**Servo kit for classroom robots**

**Who needs it and why**
- A regional school authority equips technology classes with construction robots and small rovers, and buys by tender.
- Pupils strip the gears of cheap servos. The authority wants a kit of four identical metal-gear position servos, with loose gears, brackets and small hardware to build with.
- School workshops repair them: hand tools only, no soldering to get the electronics out.

**Volume and cost**
- 3,000 kits a year.
- Aim: 220 euros a kit ex works.

**Performance of each servo, at 8.4 V**
- 2.45 N m at stall, 0.8 N m sustained.
- Carries 2.5 kg at 32 mm radius.
- 462 degrees/s; 180 degrees of travel.
- Free play at the horn: 1 degree at most.
- Horns pull at 25 mm radius or more, so up to 98 N on what pupils build.

**Size and mass**
- 55 x 26 x 55 mm at most, with flanges and fitted plug, without horn and loose lead.
- 62 g a servo; the robot arms are balanced for it.

**Must mate with**
- Horns with the standard 25-tooth spline, 5.9 mm, M3 centre screw.
- The classroom set's spur gears: module 0.7, 20 degrees, on M5, M6 and M8 axles. The servo must drive them directly, without a horn.
- Robot frames: M2.5 fixings, front pair 15 mm apart, rear pair 16.6 mm apart, rows 41.6 mm apart. Brackets take M2.5 and M3.
- Host supply of 6.0 to 8.4 V, 4 A a servo at most (134 W for four).
- Three-wire lead, 200 mm, contacts at 2.54 mm; pulses of 800 to 2,200 microseconds.

**Use**
- Dry classrooms. Pupils will stall the servos for a second or so, often.
- Moving teeth open to fingers only where the use needs it.

## Design

## What the classroom asks of one shaft

The horn and the set's gears must both be driven by the same output. At stall:

- Horn: 2.45 N m / 25 mm = 98 N.
- Module 0.7 gear with 25 teeth: 2.45 / 8.75 mm = 280 N at the teeth.
- Payload: 2.5 kg x 9.81 x 32 mm = 0.785 N m, which sets the sustained torque.

The frame's 41.6 mm between screw rows limits the case's length. The 62 g limits everything else.

## Where the open gear goes

Coordinates: x toward the front, z up from the base's rim.

| Choice | Option | At the limits | Result |
|---|---|---|---|
| Drive for loose gears | In a front window, between the shaft's bearings | Lower bearing 260 N, upper 350 N | Taken |
| | Under the base, beside the horn | Lower bearing about 420 N; teeth open all round | Out |
| Reduction | Four spur meshes, 320 : 1 | Largest wheel 16.5 mm across | Taken |
| | Three equal spur meshes | 6.8 : 1 each; a 68-tooth last wheel of module 0.4 is 28 mm across, the limit is 26 | Out |
| | Worm | At 40% efficiency, 1.4 N m | Out |
| Motor | Coreless, 15 x 19 mm | Clears the window gear by 0.3 mm | Taken |
| | Iron-core, 17 mm | Fouls it by 0.7 mm; moved back, it pushes the rear wall into the rear screws | Out |
| Case | Die-cast magnesium | Keeps gear centres when warm | Taken |
| | Die-cast aluminium | Does so too, but 9 g heavier | Out |
| | Glass-filled nylon | Lighter, but softens near a motor winding that runs 80 K over the room | Out |
| | Milled aluminium | Three deep hollow pieces, 12,000 of each a year, against 220 euros a kit | Out |

The motor stands upright behind the window gear. The gear train lies above both, and the board lies under the lid. The spline comes out below.

Left open, the window gear could pinch even when just the horn is used. A nylon cover closes the window, on one M1.6 screw in the sill, and two lugs keep it from turning. It comes off only to drive a set gear. A slot in it wouldn't help: to pass the 6.5 mm wide 30-tooth gear it would have to reach from the sill, at 10.5 mm, up to 17, and the window gear's teeth end at 17.4.

The set's axles stand in front of both flanges. The nearest, the 19-tooth gear's M5, comes to 8.4 + 15.4 - 2.5 = 21.3 mm from the case's middle. Without notches the upper flange would reach 23.8 mm and the lower one 22.6, so both are cut back to 21 between their screws. The notches stop in front of the screws' centres, so the flanges keep their full section at the root. Stall on the window gear pulls with 280 N, 13 mm below the upper flange's top. If its two front screws took all that tilt, each would carry 280 x 13 / 15 = 243 N, 3.2 mm from the case: 243 x 3.2 / (7.7 x 3.5^2 / 6) = 49 MPa. The side pull adds about 12, and the magnesium yields at about 150.

## Torque and speed

The motor has 1.85 ohm and gives 2.9 mN m/A. With wires and bridge the circuit is 2.1 ohm, so it would stall at 8.4 / 2.1 = 4 A, the host's limit, with nothing left for the board. The controller therefore holds the motor to 3.9 A.

- Stall: 3.9 x 2.9 = 11.3 mN m; x 320 x 0.7 = 2.53 N m.
- Unloaded speed: 26,000 / 320 = 81 rpm, or 487 degrees/s.
- Sustained: 1.3 A gives 0.84 N m, with 3.1 W in the cold winding and 4.1 W at 80 K more. 1.2 A would give only 0.78 N m.

The controller allows 3.9 A for one second and 1.3 A for good.

## Four meshes on four axes

The meshes are 8 : 44, 13 : 42 and 10 : 45 at module 0.3, then 10 : 40 at module 0.4. The second and third have the same centre distance, 8.25 mm. The first gear can therefore run on the third pinion's lower trunnion, which saves an axis.

The last mesh carries 2.45 N m / 8 mm = 306 N on teeth 4.1 mm wide. By Hertz at the pitch point that is about 2,290 MPa at stall and 1,310 MPa at the sustained torque. Only case-hardened teeth stand this, and the stall figure only briefly. The first wheel sees little torque, so it is brass and needs no hardening.

Each wheel is cut apart from its pinion, because a hob needs room to run out. The pinion's turned-down teeth are pressed into a matching hole and serve as keys without play.

## The output shaft

A hexagon carries each of the shaft's two gears. In torsion the weakest section is the neck above the spline, 5 mm outside and 3 mm inside: 16 x 2,450 x 5 / (pi x (5^4 - 3^4)) = 115 MPa. When a set gear stalls, the neck below the window gear bends at 260 x 9.6 / 11.5 = 217 MPa; the steel's core yields at about 600.

The bearings are 6 x 12 x 4 below and 4 x 11 x 4 above, 28.4 mm apart. Their static ratings are about 290 and 350 N. Stall on the horn puts up to about 270 N on the upper one. Stall on the window gear adds to the mesh force and brings it to about 350 N, its whole rating. That leaves nothing for knocks, so a stronger bearing must be found.

The window gear is 7075, dished from below. In steel it would weigh about 3.7 g more. Stall puts about 270 MPa on a tooth's root when a 6.1 mm wide gear rests on the window's sill and covers 4.4 mm of it (280 / (4.4 x 0.7 x 0.34)). The 4.3 mm wide 19-tooth gear would cover only 2.6 mm: 450 MPa, near the alloy's yield of about 500. It needs a 2.5 mm spacer under it, which the kit lacks. An aluminium disc above it laps over the teeth and keeps a mating gear from riding up.

## Finding the angle

The window gear takes the place where a potentiometer would sit. A magnet on the shaft's top faces an angle chip on the board instead. It reads the output itself, so play in the train doesn't hide from it.

A lug under the output wheel meets two cast stops at 98 degrees each way, 8 past the working range. At stall the lug presses with 2.45 / 5.8 mm = 422 N on at most 2.6 mm2, or 160 MPa and more, since the stop's face has draft. That is the casting's yield or above, so the controller slows before each end of travel. That doesn't help when a horn is forced round by hand, so lug and stops need a larger contact face.

## Materials and processes

| Pieces | Material | Process |
|---|---|---|
| Base, mid-case, top cover | Magnesium AZ91D | Die-cast, machined, painted |
| Lid | 6061-T6 | Milled, painted |
| Output shaft | 16MnCr5 | Turned, milled, spline broached, hardened, ground |
| Output wheel; second and third wheels and pinions | 16MnCr5 | Turned, hobbed, hardened, ground; wheel holes broached |
| Motor and first pinions | 42CrMo4 | Turned, hobbed |
| First wheel | Brass C360 | Turned, broached, hobbed |
| Window gear | 7075-T6 | Turned, broached, hobbed, anodised |
| Trunnion bushes | Phosphor bronze | Turned |
| Flange and foot bushes, brass rings | Brass C360 | Turned |
| Contacts | Copper | Stamped |
| Seal disc | 6061-T6 | Stamped, anodised |
| Socket, window cover | PA6-GF30 | Moulded |
| Board | FR4 | Etched, reflowed |
| Four brackets | 6061-T6 | Milled, anodised |
| Loose gears | C45 | Turned, hobbed |
| Spacer, nuts, black ring | 11SMnPb30 | Turned, blackened |

Casting asks for 1 degree of draft outside and 2 inside, walls of about 1 mm, and 0.3 mm of stock on joints and seats. Motor, bearings, O-ring, magnet, dowels, screws and lead are bought.

## Wires, assembly and repair

The lead's plug enters a socket on the lid, onto three 0.64 mm pins at 2.54 mm. Two wires run from the motor up to a keyed plug under the board, with one turn of slack tacked to the chamber wall by silicone.

1. Press bushes and dowels into the mid-case; lay in the O-ring.
2. Bring disc and window gear into the window, and press the shaft through from below.
3. Screw the motor, with its pinion, under the deck. Stack and grease the gears; glue on the magnet.
4. Fit the cover with its bushes and upper bearing.
5. Solder the motor socket to the board, lay the board in the lid, solder on the contacts, add the socket, plug in the motor, and screw the lid down.
6. Tack the wires, then fit the base with the lower bearing.
7. Fit the side screws, the set screws that lock the socket's pair, the rear studs, the window's cover and the lead. Let the servo feel for its stops and store their middle as zero.

For repair, the base comes off and the silicone is peeled away. With the lid's screws and the socket's set and side screws out, the lid then lifts far enough to unplug the motor.

## Check against the brief

| Target | Verdict |
|---|---|
| 2.45 N m stall | Cold, to be tested: 2.53 N m reckoned at 3.9 A and 70% efficiency. Warm, missed: 80 K adds 0.58 ohm, which leaves 3.1 A and 2.0 N m, so the motor needs a winding of at most 1.5 ohm that still gives 2.9 mN m/A. Each one-second stall heats the 2 g rotor by some 36 K (3.9^2 x 1.85 / (2 x 0.39)); how often stalls may follow is to be worked out |
| 0.8 N m sustained, 2.5 kg at 32 mm | To be tested: 1.3 x 2.9 x 320 x 0.7 gives 0.84 N m. The winding then runs about 80 K over the room (65 x 1.3^2 / 1.2^2, and 5% for warmer copper), close to the 110 C where the controller cuts out, so the lasting torque and the case's heat to the touch must be tested with the window covered |
| 462 degrees/s | To be tested: 487 reckoned, unloaded |
| 180 degrees | Met, stops at 98 each way |
| Play of 1 degree | To be tested, estimated at 0.75 |
| 55 x 26 x 55 mm | Met: 47.6 x 23.0 x 47.4 |
| 62 g | Missed by about 1 g. With aluminium castings and a copper disc the drawn pieces would weigh 70.8 g, mostly from the large cover with its flanges and the least wall that a casting fills. Magnesium saves 9.0 g and the aluminium disc 0.6; the window's cover and its screw add 0.6, which makes 61.8. The board's parts, inner wires, paint and grease add about 1 g to that. Where this last gram can be saved is to be worked out, and the stops must be tested in magnesium |
| 98 N on brackets | Met: about 80 MPa at most, beside the angle bracket's lower holes, if half its wall takes it all; even doubled by the hole's notch, that is below the 275 at which 6061-T6 yields |
| Horn, frame and lead interfaces | Met: 25 teeth on 5.9 mm, M3; fixings 15, 16.6 and 41.6 mm apart; 200 mm lead at 2.54 mm; bracket holes of 2.8 and 3.2 mm for M2.5 and M3; the pulses are to be tested with the controller's program |
| Driving the set's gears directly | Fit met, with the window's cover off: every axle passes both flanges, the nearest by about 0.3 mm. Strength open, until the 19-tooth gear has its spacer and the shaft its stronger bearing |
| 6.0 to 8.4 V, 4 A | To be tested: 3.9 A for the motor and 0.02 for the board make 3.92 A; torque and speed fall with the voltage |
| Repair without soldering | Met for the electronics, which unplug and lift out with the lid. The output wheel and window gear are pressed on, so a hand puller for them is to be worked out |
| Fingers | Met: a screwed-on cover closes the window. While it is off to drive a set gear, the mesh is open and can pinch, so it must go back on afterwards |
| 220 euros | Not costed, which must be done before the tender; cast cases, the unhardened brass wheel and bought motor and bearings serve it |

Other trade-offs:

- There is no slip clutch, so every stall goes through the teeth. Their life isn't shown: root stresses are to be worked out and repeated stalls tested.
- Vents and ports are open, and the window's cover doesn't seal, so there is no splash rating.
- The loose gears include no finer pinion for slower trains. On the 21-tooth gear, window-gear stall would put about 800 N on such a pinion's teeth. They would shear and drop the load, so that gear is bored for a plain M5 axle.

To the buyer: we can't release the servo before the stops are enlarged, the shaft has a stronger upper bearing and the 19-tooth gear its spacer, and both current limits and the stops are tested. Please tell us whether 2.45 N m must hold with a warm motor; as drawn, it doesn't. The weight holds it up too, as your arms are balanced for 62 g, and the model that follows doesn't yet save the last gram.

design.py (build123d, millimetres) builds the pieces and their assembly, and ends with product, the parts list, where each made piece names the folder of its shop programs. Its other words: bodies: what moves as one, the first standing still; joins: how the copies of a body hold; joints: a tree, each at 0 in the pose drawn; stops: copies that meet at the end of a range; couples: gears, screws, belts and cables; cables: drawn only; order: each copy with the way it comes from, and how far; show: about six seconds of the product at work; beside: lies by the product; yearly: how many are made in a year; spec: the ratings, loads, sizes and flows of such a product; drives: what moves each axis; tools: tool points with their payload; tolerances: datums, sizes and fits that matter, by piece. Part 1 of 2:

FILE: design.py
import math

from build123d import *


# ---- Case. Servo frame: x toward the window, z up from the lower rim of the base. Length and width hold at the cover's joint
LENGTH, WIDTH, CORNER, WALL, EDGE = 35.2, 22.2, 1.3, 1, 0.3
END, SIDE = LENGTH / 2, WIDTH / 2
INNER_END, INNER = END - WALL, SIDE - WALL
OUT_DRAFT, IN_DRAFT, STOCK, CORE_R = 1, 2, 0.3, 0.5  # base, mid-case and cover are die castings, with stock on joints and seats
BELLY, BELLY_X, BELLY_HALF, BELLY_R = 2, (-15, -4), 9.1, 2  # under the motor's tabs; it clears a disc horn of 24
BASE_TOP, COVER_Z, SHOULDER, LID_Z, TOP = 6.5, 23, 34, 36.6, 38.5
PAD_REAR, PAD_FRONT = -8.7, 13.6
LID_REAR, LID_FRONT, LID_HALF, LID_WALL, LID_PLAY, SEAM = -3.2, 10.4, 10.85, 0.65, 0.1, 0.2  # its skirt ends at LID_FRONT; from there a lip laps over the cover's rim
NOSE_END, NOSE_HALF = 12.2, 9.7  # under the lip, inside the rim
RAMP_HALF, RAMP_TOP, RAMP_FOOT, RAMP_ANGLE = 5.6, 38, 16, 30
LIP_Z = RAMP_TOP + LID_PLAY
FLANGE_Z, FLANGE_TOP, FLANGE_END, FLANGE_R = 24, 27.5, 23.8, 2
MOUNT_X, BUSH_Y, STUD_Y = 20.8, 7.5, 8.3
AXLE_NOTCH = (20.9, 3.4, 2)  # in the front flange, for a loose gear's axle: its floor, half its width, its corners
EAR_GAP = 11.2  # between the two rear ears
FOOT_Z, FOOT_TOP, FOOT_END, FOOT_HALF, FOOT_DIP = 1.5, 4.8, 22.6, 10, 1.6  # the dip passes the same axles
FOOT_X, FOOT_Y, FOOT_HOLE = 20.2, 7.7, 2.38  # reamed 3/32 inch; it passes an M2
FOOT_POCKET = ((17.8, 19.8), 5.2)  # from below: its ends in x, and half its length
WINDOW_HALF, SILL, LINTEL, WINDOW_BACK = 8.5, 10.5, 19.7, 12.5
SILL_GROOVE_Z, SILL_GROOVE, SILL_GROOVE_DEEP, POST_SEAM = 8.5, 1.5, 0.6, 16
PANEL, PANEL_THICK = (-9.6, 9.6, -1.9, 12.2, 1), 1.4  # the window's cover, from its screw in the sill's groove: its ends across and up, and its corners
PANEL_ROOM, PANEL_ROOM_DEEP = (-6.8, 6.8, 2.2, 11, 1), 0.5  # the window gear stands 0.15 out of the case
PANEL_LUG, PANEL_LUG_LONG = (7.2, 8.3, 4, 8.5, 0.3), 1.2
VENT_X, VENT_LONG, VENT_HIGH, VENT_DEEP = -10.5, 5, 1.4, 1.7  # right through the wall, beside the motor
VENT_ZS = [11.1 + 2.9 * k for k in range(4)]
ARCH_X, ARCH_WIDE, ARCH_HIGH, ARCH_R = 10.5, 4, 3.5, 1.5
NOTCH_X, NOTCH_LONG, NOTCH_HIGH, NOTCH_DEEP = -8.7, 4.6, 1.4, 1.8
DRAIN_X, DRAIN_Z, DRAIN = 5.5, 2.3, 1.5
DIMPLES, DIMPLE_DEEP = [((-2.2, -8.4), 1.1), ((4.5, -6.5), 0.7), ((4.5, 6.5), 0.7)], 0.3  # in the lid: place, diameter


def flare(z):
    """How much further out than at the cover's joint the case's walls stand at that height."""
    return (COVER_Z - z) * math.tan(math.radians(OUT_DRAFT))


def pair(x, y):
    return [(x, -y), (x, y)]


def polar(start, distance, angle):
    return start[0] + distance * math.cos(math.radians(angle)), start[1] + distance * math.sin(math.radians(angle))


# ---- Screws of the case, all M1.6
SCREW, SCREW_CLEAR, SCREW_CORE, SCREW_SINK = 1.6, 1.8, 1.25, 3.2
FRONT_SCREWS, REAR_SCREWS, LID_SCREWS = pair(15.4, 8.4), pair(-14.3, 8.6), pair(10.3, 7.4)
HEAD_SEAT, HEAD_SINK = 3.4, 0.6
CASE_THREAD, CASE_DRILL = 4.8, 5.4
BASE_SCREWS, BASE_SCREW_Z = pair(15.6, 7.1), 3.3  # their tips stand in the window's lower corners
LEG_SCREW_X, LEG_SCREW_Z = -14.9, 3.7
SOCKET_SCREW_X, SOCKET_SCREW_Z = -7, 35.5
LOCK_SCREWS = pair(SOCKET_SCREW_X, 7.8)

# ---- Gears: module, teeth, profile shift, z of the lower face
MOTOR_PINION, FIRST_WHEEL = (0.3, 8, 0.45, 20.6, 1.9), (0.3, 44, -0.45, 21.7, 0.8)
FIRST_PINION, SECOND_WHEEL = (0.3, 13, 0.45, 22.5, 1.45), (0.3, 42, -0.45, 22.7, 1.1)
SECOND_PINION, THIRD_WHEEL = (0.3, 10, 0.4, 23.8, 6.8), (0.3, 45, -0.4, 28.6, 2)
THIRD_PINION, OUTPUT_WHEEL = (0.4, 10, 0.4, 24, 4.6), (0.4, 40, -0.4, 24, 4.4)
WINDOW_GEAR = (0.7, 25, 0, 12.2, 5.2)
BACKLASH, PRESSURE_ANGLE, KEY_PRESS = 0.02, 20, 0.02
TIP_CUT = 0.15  # modules off the tips of the inner pinions, so that they keep a land
OUTPUT_X, LAST_WAY, MOTOR_WAY, REAR_WAY = 8.4, 166.5, 195, 223  # the ways from the output to the middle axis, and from there to the other two


def centres(pinion, wheel):
    return pinion[0] * (pinion[1] + wheel[1]) / 2


def meshed(turn, gear, way, other):
    """How the other gear, which lies that way from this one, stands turned: tooth in gap."""
    return way + 180 + (180 - (turn - way) * gear[1]) / other[1]


OUTPUT = (OUTPUT_X, 0)
MIDDLE = polar(OUTPUT, centres(THIRD_PINION, OUTPUT_WHEEL), LAST_WAY)
MOTOR_AT, REAR = polar(MIDDLE, centres(MOTOR_PINION, FIRST_WHEEL), MOTOR_WAY), polar(MIDDLE, centres(SECOND_PINION, THIRD_WHEEL), REAR_WAY)
OUTPUT_TURN = LAST_WAY - 180
THIRD_TURN = meshed(OUTPUT_TURN, OUTPUT_WHEEL, LAST_WAY, THIRD_PINION)
SECOND_TURN = meshed(THIRD_TURN, THIRD_WHEEL, REAR_WAY, SECOND_PINION)
FIRST_TURN = meshed(SECOND_TURN, SECOND_WHEEL, REAR_WAY + 180, FIRST_PINION)
MOTOR_TURN = meshed(FIRST_TURN, FIRST_WHEEL, MOTOR_WAY, MOTOR_PINION)

# ---- Output shaft and its gears
SPLINE_D, SPLINE_ROOT, SPLINE_TEETH, SPLINE_LAND = 5.9, 5.35, 25, 0.1  # standard 25T servo spline with V flanks and an M3 centre thread
SPLINE_Z, SPLINE_TOP, SPLINE_LEAD, HORN_THREAD, SHAFT_DRILL = -BELLY, 1.5, 0.3, 5, 25  # it stands 2 proud of the base
SHAFT, NECK, NECK_TOP, COLLAR, COLLAR_LONG, HEXAGON, UPPER_COLLAR, SHAFT_TOP = 6, 5, 2.4, 7.4, 1, 5.2, 5.1, 34.5
GEAR_HEXAGON, GEAR_SEAT = 6.2, 7  # across the flats and across the corners, where the window gear sits
GEAR_RECESS, GEAR_WEB, TOP_DRILL = 13.5, 2.3, 2  # the window gear is dished from below, and the shaft is hollow right through
THIRD_DISH = (11, 0.6)  # diameter and depth, in the third wheel's upper face
MAGNET, MAGNET_HIGH, MAGNET_SUNK = 3, 1, 0.2  # it stands clear of the steel, which would short its field
WHEEL_SLOT = (5, 2.4, 3.5, 35)  # radius, width, depth, angle of its start
RIM_STEP = (14.5, 0.3)  # diameter and depth: the output wheel's teeth stand back from its underside, clear of the first pinion
RELIEF, RELIEF_R = 0.6, 2.45  # radius of the round reliefs in the corners of its hardened hole, and of the circle that they stand on
TRAVEL, STOP_ANGLE, LUG, LUG_R, STOP_R, STOP_THICK = 90, 98, (2.6, 2.6, 2.3), 5.8, 4.4, 2  # the output wheel's lug meets the deck's stops only past the working range
DISC_D, DISC = 18.6, 0.4  # it laps over the window gear's teeth, so that a mating gear can't ride up

# ---- Inside of the case
MOTOR_D, MOTOR_LONG, MOTOR_SHAFT, MOTOR_BOSS, MOTOR_BORE = 15, 19, 1.2, 3.5, 15.3
MOTOR_SCREWS, MOTOR_TABS, TAB_LONG = [polar((0, 0), 5, way) for way in (45, 225)], [(-2.5, -2.5), (0, -4)], 1.3  # from the motor's axis
MOTOR_OHMS, LEAD_OHMS, VOLTS, STALL_AMPS = 1.85, 0.15, 8.4, 4
MOTOR_ROOM, POST_FRONT, SILL_BACK = 15.8, -13, 14.1
DECK_Z, ROOF, DECK_TOP, BUSH_BOSS_TOP, BOSS_Z, CEILING = LINTEL, 20.3, 21.3, 21.5, 30.9, 32.9  # the deck is the mid-case's own top; the motor seats at DECK_Z
PRESS, FINE_PRESS, MOTOR_PRESS, BEARING_PRESS, SLIP, END_FLOAT, WHEEL_CLEAR = 0.03, 0.02, 0.02, 0.01, 0.03, 0.1, 0.16
MIDDLE_BUSH, REAR_BUSH, PIN_BUSH_DEEP, BUSH_EDGE = (3.5, 2.5), (3, 2), 1.4, 0.1  # seat, bore
MIDDLE_BUSH_LONG, REAR_BUSH_LONG = 1.6, PIN_BUSH_DEEP  # their ends are thrust faces; the rear ones lie flush, since the first and third wheels pass over them
PIN_PLAY, PIN_Z, PIN_TOP, PIN_LEAD, PIN_COLLAR = 0.03, 20.2, 32.7, (0.2, 0.4), 2.4  # the trunnions of the second and third pinions
PIN_ROOM, PIN_ROOM_TOP = 2.7, 33.2
DOWEL, DOWEL_LONG, DOWEL_SPARE = 2, 6, 0.6
DOWELS, DOWEL_Z = [(-15.4, 5.9), (4.2, 9.3)], 20.6  # they set the cover on the mid-case
BASE_DOWELS, BASE_DOWEL_Z = pair(15.6, 3.9), 2.7  # and these the base under it
GLAND_D, GLAND_Z, GLAND_BORE, GLAND_DEEP, SHAFT_HOLE = 9.8, 18.2, 7.65, 1.3, 6.2
LOWER_BEARING, LOWER_Z, LOWER_LIP = (6, 12, 4), BASE_TOP - 4, 10.6  # MR126
UPPER_BEARING, UPPER_Z, UPPER_LIP, LIP = (4, 11, 4), BOSS_Z, 7.4, 0.65  # 694
UPPER_CORE, TAIL_ROOM = UPPER_Z + UPPER_BEARING[2] - 2 * STOCK, 3.9  # where the two dies meet in the upper seat; half the gap in its lip, under the contacts' tails
LOWER_SEAT, UPPER_SEAT, SHAFT_SHOULDER = LOWER_BEARING[1] - BEARING_PRESS, UPPER_BEARING[1] - BEARING_PRESS, UPPER_Z - END_FLOAT
TUB_END, MOTOR_FLOOR, LEG_Z, LEG_OUT, LEG_PLAY = 0.9, 0.5, 1.9, 9, 0.1
BOARD, CONTACT_HOLE, PIN_HOLE, PARTS_FLOOR, LID_ROOM, LID_STUDS, LID_STUD_D, SOLDER_ROOM = 0.8, 1, 0.8, 34, 1.1, pair(2.2, 6), 2.2, 1.4
WIRE_WAY_AT, WIRE_WAY, WIRE, WIRE_PITCH = (0.8, -8.45), (4.2, 2.1), 0.8, 1.8  # the motor's plug passes through the wire way
MOTOR_PLUG, MOTOR_SOCKET, PLUG_SUNK, MOTOR_PIN = (3.6, 1.8, 4.5), (4.2, 2.2, 2.4), 1.8, 0.5
WIRE_RISES, WIRE_LOW, WIRE_BEND = [(-5.6, -7.2), (-6.6, -7.6)], -0.5, 3 * WIRE  # the motor's wires rise between its can and the belly's wall
SLACK_AT, SLACK_R = (-2.8, -6.9, 11), 2.6  # the middle of the turn in these wires; set free, it lets the lid lift 16 to be unplugged
DAB, DAB_HIGH, DAB_Z = 2.6, 4, 10.5  # silicone tacks the turn to the wall, and keeps it out of the window gear

# ---- Bushes: seat, length in the seat, collar, collar height, bore. Those in the flange pass the kit's M2.5 screws, that in the foot an M1.6
FLANGE_BUSH, FOOT_BUSH = (3.5, FLANGE_TOP - FLANGE_Z, 4.2, 0.5, 2.7), (FOOT_HOLE, FOOT_TOP - FOOT_Z, 3.6, 0.5, 1.7)

# ---- Socket, plug and lead. Contacts: three 0.64 pins at 2.54, as on a radio-control lead, stamped from hard copper strip
SOCKET_REAR, SOCKET_FRONT, SOCKET_HALF, SOCKET_TOP, SOCKET_WALL, DRAFT = -1.7, 5, 5.1, 44.5, 0.9, 1
SOLE, SOLE_RIM, SOLE_OPEN, REAR_LEAN = 0.8, 0.5, -4.8, 4
LUG_FRONT, LUG_IN, LUG_OUT, LUG_Z = -5.3, 1.6, 5, 34.1
PORTS, PORT_Z, PORT_HIGH, PORT_DEEP = [(-2.8, 2.6), (0, 1.3), (2.8, 2.6)], 41.7, 3.8, 1.3  # y and width
CONTACT_X, PITCH, CONTACT, CONTACT_THICK, CONTACT_Z, CONTACT_END = 2.4, 2.54, 0.64, 0.64, 41.9, -2.6
PRONG_ZS, PRONG_END, PRONG_HOLE = (PORT_Z - 1, PORT_Z + 1), 4.8, 1  # the contacts show as prongs in the ports, for a test lead: two in each outer port, the lower one in the middle
CONTACT_FOOT, CONTACT_TAIL, LID_SLOT, WEB_BACK = (2, 0.9), 0.3, (3.2, 8.6), 2.85
PLUG_REAR, LEAD_Y, LEAD_X, LEAD = -7.6, 4.2, -11.2, 2.3
PLUG_LIP = (1.6, 6.4, 0.35)  # it laps over the socket's top

# ---- Loose gears: module, teeth, width, hub, hub height, thread
KIT_MODULE = WINDOW_GEAR[0]
GEAR_19, GEAR_23, GEAR_24 = (19, 4.3, 7.5, 0.6, 5), (23, 6.4, 8.4, 1.4, 6), (24, 6.1, 9, 1.7, 6)
GEAR_28, GEAR_30, GEAR_21 = (28, 6.1, 10.8, 1.9, 8), (30, 6.5, 11, 1.9, 8), (21, 5.9, 8, 0.8, 5)

# ---- Brackets
CLEVIS_X, CLEVIS_HALF, CLEVIS_BASE, CLEVIS_EAR = (-15, 17), 8.5, 3.8, (-8.6, -10.8)
FORK_X, FORK_Y, FORK_TOP, FORK_LUG, FORK_FLOOR, FORK_R, FORK_HOLE_Z = (-8.4, 14.8), (1.8, 6.2), 17.8, 6.8, 5.6, 2.5, 14.4
FORK_EYES = [(FORK_X[0] + FORK_LUG / 2, FORK_HOLE_Z), (FORK_X[1] - FORK_LUG / 2, FORK_HOLE_Z)]
CLEVIS_HOLES, CLEVIS_HOLE = [(-11.5, 5.8), (-11.8, -7.3), (14.2, -4.9)], 2.8
GUSSETS = [(FORK_X[0], 1.5, 3, 2), (10.2, 4.6, 4.5, 4.5)]  # x, width, run, rise
CLEVIS_END_HOLE, CLEVIS_EAR_HOLE, CLEVIS_LUG_HOLE = (3.2, 1.9, 2.4, 3), (-10.8, 1.9, 1.2, 1.2), (4.6, 6.6, 1, 1)  # place, z, diameter, depth
FRAME_HALF, FRAME_Y, FRAME_BASE, FRAME_WALL, FRAME_TOP, FRAME_FOOT = 11.7, (-11.5, 11), 3.7, (1.4, 5.6), 19.5, 6
FRAME_RECESS, FRAME_SILL_Y, FRAME_WINDOW = (1, 14.4, 1.7), -2.3, (8.6, 5.6, 13)  # low, high, deep; the sill's front edge; wide, low, high
FRAME_EYES, FRAME_HOLES, FRAME_HOLE, FRAME_SILL_HOLE = [(-8.7, 16), (8.7, 16)], pair(-8.6, 8.3) + pair(8.6, 8.3), 3, (3.2, 2, 1.5)
ANGLE_HALF, ANGLE_Y, ANGLE_BASE, ANGLE_WALL, ANGLE_TOP = 9, (-5.4, 7), 3.8, 4, 17.1
ANGLE_DIP, ANGLE_LEDGE, ANGLE_SEAT = (4.6, 2.6, 0.7), (6.4, 5.3), 4  # half its length at the top and at the floor, depth; half its length, top; round the lower holes
ANGLE_EYES, ANGLE_HOLES = [(-5.9, 13.9), (5.9, 13.9), (-4.6, 6.9), (4.6, 6.9)], [(-6.1, -2.2), (0, -0.6), (6.1, -2.2)]
PLATE_OUTLINE = [(-11, -8.2, 2.5), (12.4, -8.2, 2.5), (12.4, 6, 2.5), (-3.6, 6, 1.6), (-3.6, 9.2, 1.6), (-11, 9.2, 3)]
PLATE, SCOOP_AT, SCOOP_DEEP, SCOOP_SLOPE, SCOOP_R = 4.3, (-1.6, 1.4), 1.6, 11, 2  # the scoop runs out toward the last hole
PLATE_HOLES, PLATE_SINK = [(-7.7, -4.2), (0.4, -4.2), (8.7, -4.2), (8.7, 2.5), (-7.7, 5.4)], 3.8
BRACKET_R, POCKET_R, BRACKET_FILLET, EYE, SINK, RUN_OUT = 2, 1.6, 1, 3.2, 0.6, 2.3  # a countersink is SINK wider than its hole

# ---- Loose rings and nuts: outside, height, bore, chamfer
SPACER, BLACK_RING, BRASS_RING = (5, 10, 2.7, 0.2), (5.7, 2.2, 3.2, 0.2), (4.9, 2.2, 3.1, 0.2)
WIDE_NUT, NARROW_NUT, SMALL_NUT = (6, 2.2, 3, 0.2), (4.4, 2.2, 3, 0.15), (3.7, 2.2, 2.5, 0.15)
SPACER_HOLES, NUT_SLOT = (6.5, 6, 0.8), (1, 0.4)  # height, count, diameter; width, depth

# ---- Where the servos stand: x, y, heading, and the side that faces outward
STANDS = [(-26, -3.2, -46, -1), (26, -3.2, -134, 1), (-24.3, 77.5, -46, -1), (24.3, 77.5, -134, 1)]
SERVOS = [Location((x, y, BELLY), (0, 0, heading)) for x, y, heading, _ in STANDS]
OUTWARD = [stand[3] for stand in STANDS]
UP = (Align.CENTER, Align.CENTER, Align.MIN)
DOWN = (Align.CENTER, Align.CENTER, Align.MAX)


# ---------------------------------------------------------------- outlines

def rounded(corners, play=0):
    """A face through corners (x, y, radius), drawn in all round by play."""
    if sum(a[0] * b[1] - a[1] * b[0] for a, b in zip(corners, corners[1:] + corners[:1])) < 0:
        corners = corners[::-1]
    points, arcs = [Vector(x, y) for x, y, _ in corners], []
    for k, here in enumerate(points):
        come, go = (here - points[k - 1]).normalized(), (points[(k + 1) % len(points)] - here).normalized()
        turn = math.atan2(come.cross(go).Z, come.dot(go))
        inward = Vector(-come.Y - go.Y, come.X + go.X).normalized()
        here, radius = here + inward * (play / math.cos(turn / 2)), corners[k][2] and max(corners[k][2] - math.copysign(play, turn), 0)
        run, rise = radius * abs(math.tan(turn / 2)), math.copysign(radius * (1 / math.cos(turn / 2) - 1), turn)
        arcs.append((here - come * run, here + inward * rise, here + go * run))
    with BuildSketch() as face:
        with BuildLine():
            for before, arc in zip(arcs[-1:] + arcs, arcs):
                if (arc[0] - before[2]).length > 1e-6:
                    Line(before[2], arc[0])
                if (arc[2] - arc[0]).length > 1e-6:
                    ThreePointArc(*arc)
        make_face()
    return face.sketch


def symmetric(half, play=0):
    """The same from the corners of its +y half."""
    return rounded(half + [(x, -y, r) for x, y, r in reversed(half)], play)


def level(z, face):
    return Plane.XY.offset(z) * face


def flank(side, at):
    """The plane of a side face, looking outward; its coordinates are (-side * x, z)."""
    return Plane((0, side * at, 0), x_dir=(-side, 0, 0), z_dir=(0, side, 0))


def round_face(centre, d):
    with BuildSketch() as face, Locations(centre):
        Circle(d / 2)
    return face.sketch


def drafted(face, start, end, angle=IN_DRAFT, bevel=0.0, radius=0.0):
    """The face at height start, drawn in by the draft on its way to end; there its edge may be broken or rounded."""
    with BuildPart() as body:
        extrude(level(start, face), abs(end - start), taper=angle)
        if bevel:
            chamfer(body.faces().sort_by(Axis.Z)[-1].edges(), bevel)
        if radius:
            fillet(body.faces().sort_by(Axis.Z)[-1].edges(), radius)
        if end < start:
            mirror(about=Plane.XY.offset(start), mode=Mode.REPLACE)
    return body.part


def flank_point(module, teeth, shift, radius, way, k=0, play=0):
    """On the involute of tooth k, the first of which lies on +x."""
    pitch, angle = module * teeth / 2, math.radians(PRESSURE_ANGLE)
    thick, roll = module * (math.pi / 2 + 2 * shift * math.tan(angle)) - BACKLASH, math.acos(min(pitch * math.cos(angle) / radius, 1))
    turn = 2 * math.pi * k / teeth + way * (thick / 2 / pitch + math.tan(angle) - angle - math.tan(roll) + roll + play / radius)
    return radius * math.cos(turn), radius * math.sin(turn)


def tip_diameter(module, teeth, shift=0, cut=0):
    return module * (teeth + 2 + 2 * shift - 2 * cut)


def teeth_face(module, teeth, shift=0, cut=0):
    """Involute spur teeth."""
    gear, pitch = (module, teeth, shift), module * teeth / 2
    base, tip, root = pitch * math.cos(math.radians(PRESSURE_ANGLE)), tip_diameter(*gear, cut) / 2, pitch - module * (1.25 - shift)
    foot = base if base > root + 0.1 * module else root
    with BuildLine() as tooth:
        for way in (-1, 1):
            ThreePointArc([flank_point(*gear, r, way) for r in (foot, (foot + tip) / 2, tip)])
            if foot > root:
                Line(flank_point(*gear, root, way), flank_point(*gear, foot, way))
        Line(flank_point(*gear, tip, -1), flank_point(*gear, tip, 1))
        Line(flank_point(*gear, root, 1), flank_point(*gear, root, -1, 1))
    return Face(Wire([edge.rotate(Axis.Z, 360 * k / teeth) for k in range(teeth) for edge in tooth.edges()]))


def stub_diameter(gear):
    """Inside its wheel a pinion's teeth are turned down by one module, and serve as keys."""
    return gear[0] * (gear[1] + 2 * gear[2])


def keyed_hole(gear):
    """The corners of the hole that these stubs are pressed into."""
    stub = (stub_diameter(gear) - KEY_PRESS) / 2
    side = [stub - 0.9 * gear[0], gear[0] * gear[1] / 2, stub]
    return [flank_point(*gear[:3], radius, way, k) for k in range(gear[1]) for way in (-1, 1) for radius in side[::-way]]


def spline_corners():
    """Root and two tip corners of each V tooth."""
    pitch, land = 360 / SPLINE_TEETH, math.degrees(SPLINE_LAND / SPLINE_D)
    return [polar((0, 0), d / 2, k * pitch + turn) for k in range(SPLINE_TEETH) for d, turn in ((SPLINE_ROOT, -pitch / 2), (SPLINE_D, -land), (SPLINE_D, land))]


def wheel_room(gear):
    return tip_diameter(*gear[:3]) + 2 * WHEEL_CLEAR


def case_face(z):
    return symmetric([(-END, SIDE, CORNER), (END, SIDE, CORNER)], -flare(z))


def belly_face(play=0):
    return symmetric([(x, BELLY_HALF, BELLY_R) for x in BELLY_X], play)


def tub_face(floor=False):
    """The room in the base for the motor's end, its wires and the mid-case's legs; its floor lies between the ledges over the two notches"""
    rear, side, leg = INNER_END + flare(BASE_TOP), INNER + flare(BASE_TOP), LEG_OUT + LEG_PLAY
    ledge = side - NOTCH_DEEP
    middle = [(NOTCH_X - 3.1, ledge, 1), (NOTCH_X + 3.1, ledge, 1), (NOTCH_X + 5, side, 1)] if floor else [(NOTCH_X - 3.1, side, 1)]
    return symmetric([(-rear, leg, 0.8), (-13, leg, 1), *middle, (TUB_END, side, 1.5)])


def well_face():
    """The open well round the lower bearing's boss"""
    return symmetric([(x, INNER + flare(0), 1.5) for x in (TUB_END + WALL, SILL_BACK - WALL)])


def leg_face(side):
    """A leg of the mid-case, which takes a side screw"""
    return rounded([(x, side * y, 0.5) for x, y in ((-16.5, 5.8), (-16.5, LEG_OUT), (-13.2, LEG_OUT), (-13.2, 7.3), (-14.7, 5.8))])


def chamber_face():
    """The hollow of the mid-case, for the window gear and the motor"""
    side = INNER + flare(BASE_TOP)
    with BuildSketch() as face:
        add(symmetric([(POST_FRONT, side, 1), (SILL_BACK, side, 2.5)]))
        with Locations(MOTOR_AT):
            Circle(MOTOR_ROOM / 2)
        fillet(face.vertices().sort_by_distance((POST_FRONT, 0))[:3].filter_by(lambda corner: abs(corner.X - POST_FRONT) < 0.01), 0.8)
    return face.sketch


def wire_way_face(play=0):
    with BuildSketch() as face:
        with Locations(WIRE_WAY_AT):
            SlotOverall(*(size + 2 * play for size in WIRE_WAY))
    return face.sketch


def stop_point(side, radius, behind=0):
    """On the face that the output wheel's lug meets at that end, or so far behind it."""
    way = OUTPUT_TURN + side * STOP_ANGLE
    return polar(polar(OUTPUT, radius, way), LUG[1] / 2 + behind, way + side * 90)


def stop_face(side):
    """A stop on the deck. It widens toward the wall, and runs into it"""
    (x, y), (u, v) = DOWELS[1], WIRE_WAY_AT
    root = [stop_point(1, 10.4), (x, y + 1), (x, y - 1.2)] if side > 0 else [stop_point(-1, 10.4), (u, v), (u, v + 2)]
    return rounded([(*corner, 0.5) for corner in (stop_point(side, STOP_R), *root, stop_point(side, STOP_R, STOP_THICK))])


def gear_room_face():
    """The room of the gear train, round the screw posts and the ribs for a dowel and the wires"""
    front, (x, _), (dowel, _) = [(13.5, INNER, 1), (13.5, 6.5, 1.6), (INNER_END, 6.5, 1)], WIRE_WAY_AT, DOWELS[1]
    return rounded([(-INNER_END, 4.1, 1), (-13.6, 4.1, 1.6), (-12.4, 7, 2), (-12.4, INNER, 1), (dowel - 2.6, INNER, 1), (dowel, 7, 1.3), (dowel + 2.6, INNER, 1),
                    *front, *[(u, -v, r) for u, v, r in reversed(front)], (x + 3, -INNER, 0.8), (x + 3, -6.45, 2), (x - 3, -6.45, 2), (x - 3, -INNER, 0.8),
                    (-12.5, -INNER, 1), (-12.5, -6.8, 1.7), (-INNER_END, -6.8, 1)], 0.1)


def bosses_face():
    """What hangs from the cover's ceiling: the seats of the upper bearing and the middle bush"""
    with BuildSketch() as face:
        with Locations(OUTPUT):
            Circle(UPPER_BEARING[1] / 2 + WALL)
        with BuildLine(mode=Mode.PRIVATE) as web:
            Line(OUTPUT, MIDDLE)
        SlotArc(web.edge(), MIDDLE_BUSH[0] + 2 * WALL)
        fillet(face.vertices().sort_by_distance(polar(OUTPUT, UPPER_BEARING[1] / 2 + WALL, LAST_WAY))[:2], 1.1)
    return face.sketch


def parts_room_face():
    """The hollow under the board"""
    side = NOSE_HALF + LID_PLAY
    return symmetric([(-1.8, 5, 1), (-2.4, 6, 1), (-2.4, side, 1), (8.3, side, 1), (8.3, 4.6, 1), (11.7, 4.6, 1)])


def lid_top_face():
    return symmetric([(LID_REAR, LID_HALF, 0.5), (PAD_FRONT + flare(RAMP_TOP), LID_HALF, CORNER + flare(RAMP_TOP))])


def lid_face():
    return symmetric([(LID_REAR, LID_HALF, 0.5), (LID_FRONT, LID_HALF, 0.2), (LID_FRONT, NOSE_HALF, 0.6), (NOSE_END, NOSE_HALF, 0.8)])


def lid_seat_face():
    """What the lid takes out of the cover's pad."""
    return symmetric([(LID_REAR, SIDE + 2, 0.5), (LID_FRONT, SIDE + 2, 0.5), (LID_FRONT, NOSE_HALF, 0.6), (NOSE_END, NOSE_HALF, 0.8)], -LID_PLAY)


def board_room_face(end, play=0):
    """The room in the lid"""
    side = LID_HALF - LID_WALL
    return symmetric([(LID_REAR + 0.8, side, 1.1), (8.8, side, 1.1), (8.8, 5, 1), (end, 5, 1.1)], play)


def lid_slot_face():
    """The slot in the lid for the contacts"""
    with BuildSketch() as face:
        with Locations((CONTACT_X, 0)):
            RectangleRounded(*LID_SLOT, 1.1)
    return face.sketch


# ---------------------------------------------------------------- case

def base_hollow():
    """The tub for the motor and the cored seat of the lower bearing"""
    top, ledge = BASE_TOP + STOCK, NOTCH_HIGH + WALL
    with BuildPart() as hollow:
        add(drafted(tub_face(), top, ledge))
        add(drafted(tub_face(floor=True), top, WALL))
        add(drafted(round_face(MOTOR_AT, MOTOR_BORE), WALL, MOTOR_FLOOR))
        add(drafted(belly_face(WALL), WALL, WALL - BELLY, radius=CORE_R))
        add(drafted(round_face(OUTPUT, LOWER_SEAT - 2 * STOCK), top, LOWER_Z + STOCK))
        add(drafted(round_face(OUTPUT, LOWER_LIP), LOWER_Z + STOCK, FOOT_Z))
    return hollow.part


def base_well():
    """The hollows underneath: round the lower bearing's boss, and in the foot"""
    with BuildPart() as well:
        add(drafted(well_face(), 0, BASE_TOP - WALL, radius=CORE_R))
        add(drafted(round_face(OUTPUT, LOWER_BEARING[1] + 2.4 * WALL), BASE_TOP - WALL, FOOT_Z), mode=Mode.SUBTRACT)
        add(drafted(symmetric([(x, FOOT_POCKET[1], 0.8) for x in FOOT_POCKET[0]]), FOOT_Z, FOOT_TOP - 1.2 * WALL, radius=CORE_R))
    return well.part


def base_casting():
    """It parts under the foot."""
    foot = symmetric([(END - 2, FOOT_HALF, 0.5), (FOOT_END, FOOT_HALF, 2.2), (FOOT_END, 5.2, 1.5), (FOOT_END - FOOT_DIP, 3.6, 3)])
    with BuildPart() as base:
        add(drafted(case_face(FOOT_Z), FOOT_Z, BASE_TOP + STOCK, OUT_DRAFT))
        add(drafted(case_face(FOOT_Z), FOOT_Z, 0, OUT_DRAFT, EDGE))
        add(drafted(foot, FOOT_Z, FOOT_TOP, bevel=EDGE))
        add(drafted(round_face(MOTOR_AT, MOTOR_BORE + 1.6 * WALL), 0, MOTOR_FLOOR - WALL))  # the pan under the motor
        add(drafted(belly_face(), 0, -BELLY, radius=CORE_R))
        add([base_hollow(), base_well()], mode=Mode.SUBTRACT)
        add(drafted(symmetric([(x, LEG_OUT + LEG_PLAY, 1) for x in (OUTPUT_X, FOOT_END)]), 0, FOOT_Z), mode=Mode.SUBTRACT)  # the horn's way out under the foot
        for side in (-1, 1):
            notch = [(NOTCH_X + u * NOTCH_LONG / 2, side * (SIDE + flare(0) + v * NOTCH_DEEP), 1) for u, v in ((-1, -1), (1, -1), (1, 1), (-1, 1))]
            add(drafted(rounded(notch), 0, NOTCH_HIGH), mode=Mode.SUBTRACT)
    return base.part


def make_base():
    with BuildPart() as base:
        add(base_casting())
        split(bisect_by=Plane.XY.offset(BASE_TOP), keep=Keep.BOTTOM)
        with Locations(Plane.XY.offset(BASE_TOP)):
            with Locations(OUTPUT):
                Hole(LOWER_SEAT / 2, BASE_TOP - LOWER_Z)
                Cone(LOWER_SEAT / 2, LOWER_SEAT / 2 + EDGE, EDGE, align=DOWN, mode=Mode.SUBTRACT)
            with Locations(BASE_DOWELS):  # blind, so that the dowels can't drop out
                Hole(DOWEL / 2, BASE_TOP - BASE_DOWEL_Z + DOWEL_SPARE)
        with Locations(pair(FOOT_X, FOOT_Y)):
            Hole(FOOT_HOLE / 2)
        with Locations(BASE_SCREWS):
            Hole(SCREW_CLEAR / 2)
            Cylinder(HEAD_SEAT / 2, BASE_SCREW_Z, align=UP, mode=Mode.SUBTRACT)
        for side in (-1, 1):
            with BuildSketch(flank(side, INNER - CORE_R)) as arch, Locations((-side * ARCH_X, 0)):
                RectangleRounded(ARCH_WIDE, 2 * ARCH_HIGH, ARCH_R)
            extrude(arch.sketch, 2 * WALL, mode=Mode.SUBTRACT)
            with Locations(flank(side, SIDE + flare(DRAIN_Z))), Locations((-side * DRAIN_X, DRAIN_Z)):
                Hole(DRAIN / 2, 2 * WALL)
            with Locations(flank(side, SIDE + flare(LEG_SCREW_Z))), Locations((-side * LEG_SCREW_X, LEG_SCREW_Z)):
                CounterSinkHole(SCREW_CLEAR / 2, SCREW_SINK / 2, 3 * WALL, 90)
    return base.part


def mid_case_hollow():
    """The chamber. From its roof hang the motor's seat, the boss of the middle bush and the shaft's gland"""
    with BuildPart() as hollow:
        add(drafted(chamber_face(), BASE_TOP - STOCK, ROOF, radius=CORE_R))
        for centre, d, z in ((MOTOR_AT, MOTOR_ROOM, DECK_Z - STOCK), (MIDDLE, MIDDLE_BUSH[0] + 2 * WALL, DECK_Z - STOCK), (OUTPUT, GLAND_D, GLAND_Z)):
            add(drafted(round_face(centre, d), ROOF, z), mode=Mode.SUBTRACT)
        add(drafted(round_face(OUTPUT, SHAFT_HOLE - 2 * STOCK), GLAND_Z, DECK_TOP))
    return hollow.part


def window_opening():
    """The window, and the groove under its sill."""
    with BuildPart() as opening:
        with BuildSketch(Plane.YZ.offset(END + flare(0))) as window, Locations((0, (SILL + LINTEL) / 2)):
            RectangleRounded(2 * WINDOW_HALF, LINTEL - SILL, 1.1)
        extrude(window.sketch, WINDOW_BACK - END, taper=IN_DRAFT)
        with BuildSketch(Plane.YZ.offset(END + flare(0))) as groove, Locations((0, SILL_GROOVE_Z)):
            SlotOverall(2 * WINDOW_HALF, SILL_GROOVE)
        extrude(groove.sketch, -SILL_GROOVE_DEEP, taper=IN_DRAFT)
    return opening.part


def vents(side):
    with BuildPart() as slots:
        with BuildSketch(flank(side, SIDE + flare(0))) as faces, Locations([(-side * VENT_X, z) for z in VENT_ZS]):
            RectangleRounded(VENT_LONG, VENT_HIGH, CORE_R)
        extrude(faces.sketch, -VENT_DEEP, taper=IN_DRAFT)
    return slots.part


def window_front():
    """The plane of the case's drafted front, looking outward from the screw of the window's cover; its coordinates are (y, up)."""
    lean = math.radians(OUT_DRAFT)
    return Plane((END + flare(SILL_GROOVE_Z), 0, SILL_GROOVE_Z), x_dir=(0, 1, 0), z_dir=(math.cos(lean), 0, math.sin(lean)))


def mid_case_casting():
    """A cup that parts at its lower rim. Its top is the gear deck, with the two stops."""
    low, high = BASE_TOP - STOCK, COVER_Z + STOCK
    with BuildPart() as case:
        add(drafted(case_face(low), low, high, OUT_DRAFT))
        add([mid_case_hollow(), drafted(gear_room_face(), high, DECK_TOP, radius=CORE_R)], mode=Mode.SUBTRACT)
        for side in (-1, 1):
            add([drafted(leg_face(side), low, LEG_Z), drafted(stop_face(side), DECK_TOP, high)])
        for place, (seat, _) in ((MIDDLE, MIDDLE_BUSH), (REAR, REAR_BUSH)):
            add(drafted(round_face(place, seat + WALL), DECK_TOP, BUSH_BOSS_TOP))
        add([drafted(wire_way_face(0.05), high, ROOF, OUT_DRAFT), window_opening(), vents(-1), vents(1)], mode=Mode.SUBTRACT)
        for side in (-1, 1):  # the line that sets off the window's posts
            with Locations(Location((POST_SEAM, side * (SIDE + flare(0)), 0), (side * OUT_DRAFT, 0, 0))):
                Box(EDGE, EDGE, TOP, rotation=(0, 0, 45), align=UP, mode=Mode.SUBTRACT)
    return case.part


def make_mid_case():
    with BuildPart() as case:
        add(mid_case_casting())
        split(bisect_by=Plane.XY.offset(COVER_Z), keep=Keep.BOTTOM)
        with BuildSketch(Plane.XY.offset(BASE_TOP)) as joint:
            Rectangle(2 * LENGTH, 2 * WIDTH)
            add([leg_face(-1), leg_face(1)], mode=Mode.SUBTRACT)
        extrude(joint.sketch, -STOCK, mode=Mode.SUBTRACT)
        with Locations((*MOTOR_AT, BASE_TOP)):
            Cylinder(MOTOR_BORE / 2, DECK_Z - BASE_TOP, align=UP, mode=Mode.SUBTRACT)
        with Locations((*OUTPUT, GLAND_Z)):
            Cylinder(GLAND_BORE / 2, GLAND_DEEP, align=UP, mode=Mode.SUBTRACT)
            Cylinder(SHAFT_HOLE / 2, DECK_TOP - GLAND_Z, align=UP, mode=Mode.SUBTRACT)
        with Locations((*MOTOR_AT, BUSH_BOSS_TOP)):
            Hole((MOTOR_BOSS + SLIP) / 2, BUSH_BOSS_TOP - DECK_Z)
        with Locations((*MOTOR_AT, DECK_TOP)), Locations(MOTOR_SCREWS):
            CounterSinkHole(SCREW_CLEAR / 2, SCREW_SINK / 2, 2, 90)
        for place, (seat, _) in ((MIDDLE, MIDDLE_BUSH), (REAR, REAR_BUSH)):  # blind, so that they keep their grease
            with Locations((*place, BUSH_BOSS_TOP)):
                Hole(seat / 2, PIN_BUSH_DEEP)
        with Locations(Plane.XY.offset(COVER_Z)):
            with Locations(FRONT_SCREWS + REAR_SCREWS):
                Hole(SCREW / 2, CASE_THREAD)
                Hole(SCREW_CORE / 2, CASE_DRILL)
            with Locations(DOWELS):
                Hole(DOWEL / 2, COVER_Z - DOWEL_Z + DOWEL_SPARE)
        with Locations(Plane.XY.offset(BASE_TOP)):
            with Locations(BASE_SCREWS):
                Cylinder(SCREW / 2, SILL + WALL - BASE_TOP, align=UP, mode=Mode.SUBTRACT)
            with Locations(BASE_DOWELS):
                Cylinder((DOWEL + SLIP) / 2, BASE_DOWEL_Z + DOWEL_LONG + DOWEL_SPARE - BASE_TOP, align=UP, mode=Mode.SUBTRACT)
        for side in (-1, 1):
            with Locations(flank(side, LEG_OUT)), Locations((-side * LEG_SCREW_X, LEG_SCREW_Z)):
                Hole(SCREW / 2, 4)
        with Locations(window_front()):  # through the sill, for the window's cover
            Hole(SCREW / 2, 5)
    return case.part


def panel_face(x0, x1, y0, y1, radius):
    return rounded([(x0, y0, radius), (x1, y0, radius), (x1, y1, radius), (x0, y1, radius)])


def make_window_cover():
    """Its back is z = 0. Two lugs stand in the window and keep it from turning"""
    x0, x1, *rest = PANEL_LUG
    with BuildPart() as cover:
        add(drafted(panel_face(*PANEL), 0, PANEL_THICK, DRAFT, EDGE))
        for side in (-1, 1):
            add(drafted(panel_face(side * x0, side * x1, *rest), 0, -PANEL_LUG_LONG, DRAFT))
        add(drafted(panel_face(*PANEL_ROOM), 0, PANEL_ROOM_DEEP, DRAFT), mode=Mode.SUBTRACT)
        Hole(SCREW_CLEAR / 2)
    return cover.part


def cover_hollow():
    """The room of the gear train, with the cored seat of the upper bearing"""
    with BuildPart() as hollow:
        add(drafted(gear_room_face(), COVER_Z - STOCK, CEILING, radius=CORE_R))
        add([drafted(face, CEILING, BOSS_Z) for face in (bosses_face(), round_face(REAR, REAR_BUSH[0] + 2 * WALL))], mode=Mode.SUBTRACT)
        fillet([edge for wire in hollow.faces().sort_by(Axis.Z)[-1].inner_wires() for edge in wire.edges()], CORE_R)
        add(drafted(round_face(OUTPUT, UPPER_SEAT - 2 * STOCK), UPPER_Z, UPPER_CORE))
    return hollow.part


def cover_wire_way():
    return drafted(wire_way_face(0.2), PARTS_FLOOR, COVER_Z - STOCK, OUT_DRAFT)


def cover_casting():
    """It parts under the flanges."""
    ear = [(WALL - END, EAR_GAP / 2, 0.5), (-FLANGE_END, EAR_GAP / 2, FLANGE_R), (-FLANGE_END, SIDE, FLANGE_R)]
    brow = RAMP_FOOT - (RAMP_TOP - SHOULDER) * math.tan(math.radians(RAMP_ANGLE))
    with BuildPart() as cover:
        add(drafted(case_face(FLANGE_Z), FLANGE_Z, COVER_Z - STOCK, OUT_DRAFT))
        add(drafted(case_face(FLANGE_Z), FLANGE_Z, SHOULDER, OUT_DRAFT, EDGE))
        add(drafted(symmetric([*ear, (FLANGE_END, SIDE, FLANGE_R)], -flare(FLANGE_Z)), FLANGE_Z, FLANGE_TOP, OUT_DRAFT, EDGE))
        add(drafted(symmetric([(PAD_REAR, SIDE, 0.7), (PAD_FRONT, SIDE, CORNER)], -flare(CEILING)), CEILING, TOP, OUT_DRAFT, EDGE))
        with BuildPart() as ramp:
            with BuildSketch(Plane.XZ):
                Polygon((PAD_FRONT - CORE_R, SHOULDER), (RAMP_FOOT, SHOULDER), (brow, RAMP_TOP), (PAD_FRONT - CORE_R, RAMP_TOP), align=None)
            extrude(amount=SIDE, both=True)
            add(drafted(symmetric([(x, RAMP_HALF, 0) for x in (0, END)]), SHOULDER, TOP), mode=Mode.INTERSECT)
        add(drafted(lid_seat_face(), TOP, LID_Z, OUT_DRAFT), mode=Mode.SUBTRACT)
        with Locations((END, 0, RAMP_TOP)):  # the rim stays under the lid's lip
            Box(LENGTH, 2 * WIDTH, WALL, align=UP, mode=Mode.SUBTRACT)
        add(drafted(symmetric([(x, LUG_OUT, 1.1) for x in (PAD_REAR - 2, LUG_FRONT)], -0.2), TOP, SHOULDER), mode=Mode.SUBTRACT)  # the notch for the socket's lugs
        add(drafted(parts_room_face(), LID_Z, PARTS_FLOOR), mode=Mode.SUBTRACT)
        add(drafted(round_face(OUTPUT, UPPER_BEARING[1] + 2.2 * WALL), PARTS_FLOOR, UPPER_Z + UPPER_BEARING[2] + LIP))
        for face in (round_face(OUTPUT, UPPER_LIP), symmetric([(x, TAIL_ROOM, 1) for x in (0, OUTPUT_X - 1)])):
            add(drafted(face, LID_Z, UPPER_CORE), mode=Mode.SUBTRACT)
        add([cover_hollow(), cover_wire_way(), drafted(symmetric([AXLE_NOTCH, (FLANGE_END + 2, AXLE_NOTCH[1], 0)]), FLANGE_TOP, FLANGE_Z)], mode=Mode.SUBTRACT)
    return cover.part


def wheel_reliefs():
    """The cast walls are cut back round the output wheel and the third wheel: axis, diameter and top"""
    return [(place, wheel_room(gear), gear[3] + gear[4] + EDGE) for place, gear in ((OUTPUT, OUTPUT_WHEEL), (MIDDLE, THIRD_WHEEL))]


def make_top_cover():
    with BuildPart() as cover:
        add(cover_casting())
        split(bisect_by=Plane.XY.offset(COVER_Z), keep=Keep.TOP)
        for place, d, top in wheel_reliefs():
            extrude(round_face(place, d), top, mode=Mode.SUBTRACT)
        for place, (seat, _) in ((MIDDLE, MIDDLE_BUSH), (REAR, REAR_BUSH)):
            with Locations((*place, BOSS_Z)):
                Cylinder(seat / 2, PIN_BUSH_DEEP, align=UP, mode=Mode.SUBTRACT)
                Cylinder(PIN_ROOM / 2, PIN_ROOM_TOP - BOSS_Z, align=UP, mode=Mode.SUBTRACT)
        with Locations((*OUTPUT, UPPER_Z)):
            Cylinder(UPPER_SEAT / 2, UPPER_BEARING[2], align=UP, mode=Mode.SUBTRACT)
            Cone(UPPER_SEAT / 2 + EDGE, UPPER_SEAT / 2, EDGE, align=UP, mode=Mode.SUBTRACT)
        with Locations([(x, y, COVER_Z) for x, y in DOWELS]):
            Cylinder((DOWEL + SLIP) / 2, DOWEL_Z + DOWEL_LONG + DOWEL_SPARE - COVER_Z, align=UP, mode=Mode.SUBTRACT)
        for places, d in ((FRONT_SCREWS + REAR_SCREWS, SCREW_CLEAR), (pair(MOUNT_X, BUSH_Y), FLANGE_BUSH[0]), (pair(-MOUNT_X, STUD_Y), STUD[0])):
            with Locations(places):
                Hole(d / 2, TOP)
        with Locations([(x, y, LID_Z) for x, y in LID_SCREWS]):
            Hole(SCREW / 2, LID_Z - BOSS_Z)
        with Locations([(x, y, SHOULDER) for x, y in FRONT_SCREWS]):
            Cylinder(HEAD_SEAT / 2, HEAD_SINK, align=DOWN, mode=Mode.SUBTRACT)
        with Locations([(x, y, TOP) for x, y in LOCK_SCREWS]):
            Hole(SCREW / 2, TOP - SOCKET_SCREW_Z)
        for side in (-1, 1):
            with Locations(flank(side, SIDE + flare(SOCKET_SCREW_Z))), Locations((-side * SOCKET_SCREW_X, SOCKET_SCREW_Z)):
                CounterSinkHole(SCREW_CLEAR / 2, SCREW_SINK / 2, SIDE - LUG_OUT, 90)
    return cover.part


def make_lid():
    with BuildPart() as lid:
        extrude(level(LIP_Z, lid_top_face()), TOP - LIP_Z)
        chamfer(lid.faces().sort_by(Axis.Z)[-1].edges(), EDGE)
        extrude(level(LID_Z, lid_face()), LIP_Z - LID_Z)
        with BuildPart(mode=Mode.INTERSECT) as edges:  # the skirt's edge is broken along the seam
            with Locations((0, 0, LID_Z)):
                Box(LENGTH, 2 * LID_HALF, TOP, align=UP)
            chamfer(edges.faces().sort_by(Axis.Z)[0].edges().filter_by(Axis.X), SEAM)
        extrude(level(LID_Z, board_room_face(END)), LID_ROOM, mode=Mode.SUBTRACT)
        with Locations([(x, y, LID_Z + BOARD) for x, y in LID_STUDS]):  # they keep the board down and take its heat
            Cylinder(LID_STUD_D / 2, LID_ROOM - BOARD, align=UP)
        extrude(level(LID_Z, wire_way_face(0.05)), SOLDER_ROOM, mode=Mode.SUBTRACT)  # over the pins of the motor's socket
        extrude(lid_slot_face(), TOP, mode=Mode.SUBTRACT)
        with Locations(Plane.XY.offset(TOP)):
            with Locations(LID_SCREWS):
                CounterSinkHole(SCREW_CLEAR / 2, SCREW_SINK / 2, 2, 90)
            for place, d in DIMPLES:
                with Locations(place):
                    Hole(d / 2, DIMPLE_DEEP)
    return lid.part


# ---------------------------------------------------------------- gear train

def wheel(gear, its_pinion):
    with BuildPart() as part:
        with BuildSketch():
            add(teeth_face(*gear[:3]))
            Polygon(*keyed_hole(its_pinion), align=None, mode=Mode.SUBTRACT)
        extrude(amount=gear[4])
    return part.part


def pinion(gear, its_wheel):
    """Its full teeth stand on z = 0; their stubs go through the wheel."""
    with BuildPart() as part:
        extrude(teeth_face(*gear[:3], TIP_CUT), gear[4])
        with BuildSketch(Plane.XY.offset(its_wheel[3] - gear[3])):
            add(teeth_face(*gear[:3]))
            Circle(stub_diameter(gear) / 2, mode=Mode.INTERSECT)
        extrude(amount=its_wheel[4])
    return part.part


def arbor(gear, its_wheel, bush, collar=0):
    """A pinion in one piece with its two trunnions."""
    with BuildPart() as part:
        add(pinion(gear, its_wheel))
        with BuildPart() as trunnions:
            with Locations((0, 0, PIN_Z - gear[3])):
                Cylinder((bush[1] - PIN_PLAY) / 2, PIN_TOP - PIN_Z, align=UP)
            for end, lead in zip((0, -1), PIN_LEAD):
                chamfer(trunnions.edges().sort_by(Axis.Z)[end], lead)
        if collar:  # at both ends, where it bears on the flush bushes
            with Locations((0, 0, BUSH_BOSS_TOP - gear[3])):
                Cylinder(collar / 2, BOSS_Z - END_FLOAT - BUSH_BOSS_TOP, align=UP)
    return part.part


def make_motor_pinion():
    with BuildPart() as part:
        extrude(teeth_face(*MOTOR_PINION[:3], TIP_CUT), MOTOR_PINION[4])
        Hole((MOTOR_SHAFT - MOTOR_PRESS) / 2)
    return part.part


def make_first_wheel():
    return wheel(FIRST_WHEEL, FIRST_PINION)


def make_first_pinion():  # it runs on the third pinion's lower trunnion
    with BuildPart() as part:
        add(pinion(FIRST_PINION, FIRST_WHEEL))
        with Locations((0, 0, FIRST_PINION[4])):
            CounterSinkHole(MIDDLE_BUSH[1] / 2, MIDDLE_BUSH[1] / 2 + BUSH_EDGE, 2 * FIRST_PINION[4], 90)
    return part.part


def make_second_wheel():
    return wheel(SECOND_WHEEL, SECOND_PINION)


def make_second_pinion():
    return arbor(SECOND_PINION, SECOND_WHEEL, REAR_BUSH, PIN_COLLAR)


def make_third_wheel():
    with BuildPart() as part:
        add(wheel(THIRD_WHEEL, THIRD_PINION))
        with Locations((0, 0, THIRD_WHEEL[4])):
            Hole(THIRD_DISH[0] / 2, THIRD_DISH[1])
    return part.part


def make_third_pinion():
    return arbor(THIRD_PINION, THIRD_WHEEL, MIDDLE_BUSH)


def wheel_slot_face():
    """The slot that lightens the output wheel; it leaves a spoke for the lug"""
    radius, wide, _, start = WHEEL_SLOT
    with BuildSketch() as face:
        with BuildLine(mode=Mode.PRIVATE) as path:
            CenterArc((0, 0), radius, start, 360 - 2 * start)
        SlotArc(path.edge(), wide)
    return face.sketch


def wheel_hole_face():
    """The hexagon in the output wheel, with its corners relieved"""
    with BuildSketch() as face:
        RegularPolygon(HEXAGON / 2, 6, major_radius=False)
        with PolarLocations(RELIEF_R, 6):
            Circle(RELIEF)
    return face.sketch


def make_output_wheel():
    with BuildPart() as part:
        extrude(level(RIM_STEP[1], teeth_face(*OUTPUT_WHEEL[:3])), OUTPUT_WHEEL[4] - RIM_STEP[1])
        Cylinder(RIM_STEP[0] / 2, RIM_STEP[1], align=UP)
        extrude(wheel_hole_face(), OUTPUT_WHEEL[4], dir=(0, 0, 1), mode=Mode.SUBTRACT)
        extrude(wheel_slot_face(), WHEEL_SLOT[2], dir=(0, 0, 1), mode=Mode.SUBTRACT)
        with BuildSketch(), Locations((LUG_R, 0)):
            RectangleRounded(*LUG[:2], EDGE)
        extrude(amount=-LUG[2])
    return part.part

def make_output_shaft():
    gear_top, hexagon_top = WINDOW_GEAR[3] + WINDOW_GEAR[4], OUTPUT_WHEEL[3] + OUTPUT_WHEEL[4]
    gear_z = gear_top - GEAR_WEB
    with BuildPart() as shaft:
        with BuildSketch(Plane.XY.offset(SPLINE_Z)):
            Polygon(*spline_corners(), align=None)
        extrude(amount=SPLINE_TOP - SPLINE_Z)
        with Locations((0, 0, SPLINE_Z)):  # the lead-in for the horn
            Cone(SPLINE_D / 2 - SPLINE_LEAD, SPLINE_D / 2 - SPLINE_LEAD + SHAFT, SHAFT, align=UP, mode=Mode.INTERSECT)
        with BuildSketch(Plane.XZ):  # journals, collars and seats
            journal, collar, upper, seat = SHAFT / 2, COLLAR / 2, UPPER_COLLAR / 2, UPPER_BEARING[0] / 2
            Polygon((0, SPLINE_TOP), (NECK / 2, SPLINE_TOP), (NECK / 2, NECK_TOP), (journal - 0.2, NECK_TOP), (journal, NECK_TOP + 0.2), (journal, BASE_TOP),
                    (collar, BASE_TOP), (collar, BASE_TOP + COLLAR_LONG), (NECK / 2, BASE_TOP + COLLAR_LONG), (NECK / 2, gear_z - COLLAR_LONG), (collar, gear_z - COLLAR_LONG),
                    (collar, gear_z), (GEAR_SEAT / 2, gear_z), (GEAR_SEAT / 2, gear_top - GEAR_SEAT / 2 + journal), (journal, gear_top),
                    (journal, hexagon_top - journal + upper), (upper, hexagon_top), (upper, SHAFT_SHOULDER),
                    (seat, SHAFT_SHOULDER), (seat, SHAFT_TOP - EDGE), (seat - EDGE, SHAFT_TOP), (0, SHAFT_TOP), align=None)
        revolve(axis=Axis.Z)
        for z, long, across in ((gear_z, GEAR_WEB, GEAR_HEXAGON), (*OUTPUT_WHEEL[3:], HEXAGON)):  # a hexagon is pressed into each gear
            with BuildSketch(Plane.XY.offset(z)):
                Circle(SHAFT)
                RegularPolygon((across + FINE_PRESS) / 2, 6, major_radius=False, mode=Mode.SUBTRACT)
            extrude(amount=long, mode=Mode.SUBTRACT)
        with Locations((0, 0, SPLINE_Z)):
            Cylinder(1.5, HORN_THREAD, align=UP, mode=Mode.SUBTRACT)
            Cylinder(1.25, SHAFT_DRILL, align=UP, mode=Mode.SUBTRACT)
        with Locations((0, 0, SHAFT_TOP)):
            CounterBoreHole(TOP_DRILL / 2, MAGNET / 2 + 0.05, MAGNET_SUNK)
    return shaft.part


def make_window_gear():
    with BuildPart() as gear:
        with BuildSketch():
            add(teeth_face(*WINDOW_GEAR[:3]))
            RegularPolygon(GEAR_HEXAGON / 2, 6, major_radius=False, mode=Mode.SUBTRACT)
        extrude(amount=WINDOW_GEAR[4])
        Cylinder(GEAR_RECESS / 2, WINDOW_GEAR[4] - GEAR_WEB, align=UP, mode=Mode.SUBTRACT)
    return gear.part


def make_seal_disc():
    with BuildPart() as disc:
        Cylinder(DISC_D / 2, DISC, align=UP)
        Hole(SHAFT_HOLE / 2)
    return disc.part


def pin_bush(seat, bore, long):
    """Its thrust face is z = 0."""
    with BuildPart() as bush:
        Cylinder((seat + PRESS) / 2, long, align=DOWN)
        chamfer(bush.edges().sort_by(Axis.Z)[0], BUSH_EDGE)
        CounterSinkHole(bore / 2, bore / 2 + BUSH_EDGE, long, 90)
    return bush.part


def make_middle_bush():
    return pin_bush(*MIDDLE_BUSH, MIDDLE_BUSH_LONG)


def make_rear_bush():
    return pin_bush(*REAR_BUSH, REAR_BUSH_LONG)


def collar_bush(seat, long, collar, high, bore):
    with BuildPart() as bush:
        Cylinder((seat + PRESS) / 2, long, align=DOWN)
        chamfer(bush.edges().sort_by(Axis.Z)[0], 0.1)
        Cylinder(collar / 2, high, align=UP)
        Hole(bore / 2)
        chamfer(bush.faces().sort_by(Axis.Z)[-1].edges(), 0.15)
    return bush.part


def make_flange_bush():
    return collar_bush(*FLANGE_BUSH)


def make_foot_bush():
    return collar_bush(*FOOT_BUSH)


# ---------------------------------------------------------------- electrics

def motor_pins():
    return [(WIRE_WAY_AT[0] + way * WIRE_PITCH / 2, WIRE_WAY_AT[1]) for way in (-1, 1)]


def contact_places():
    """Ground, supply and pulse."""
    return [(CONTACT_X, k * PITCH) for k in (-1, 0, 1)]


def main_board_face():
    return board_room_face(NOSE_END, 0.15)


def make_main_board():
    with BuildPart() as board:
        extrude(main_board_face(), BOARD)
        for places, d in ((contact_places(), CONTACT_HOLE), (motor_pins(), PIN_HOLE)):
            with Locations(places):
                Hole(d / 2)
    return board.part
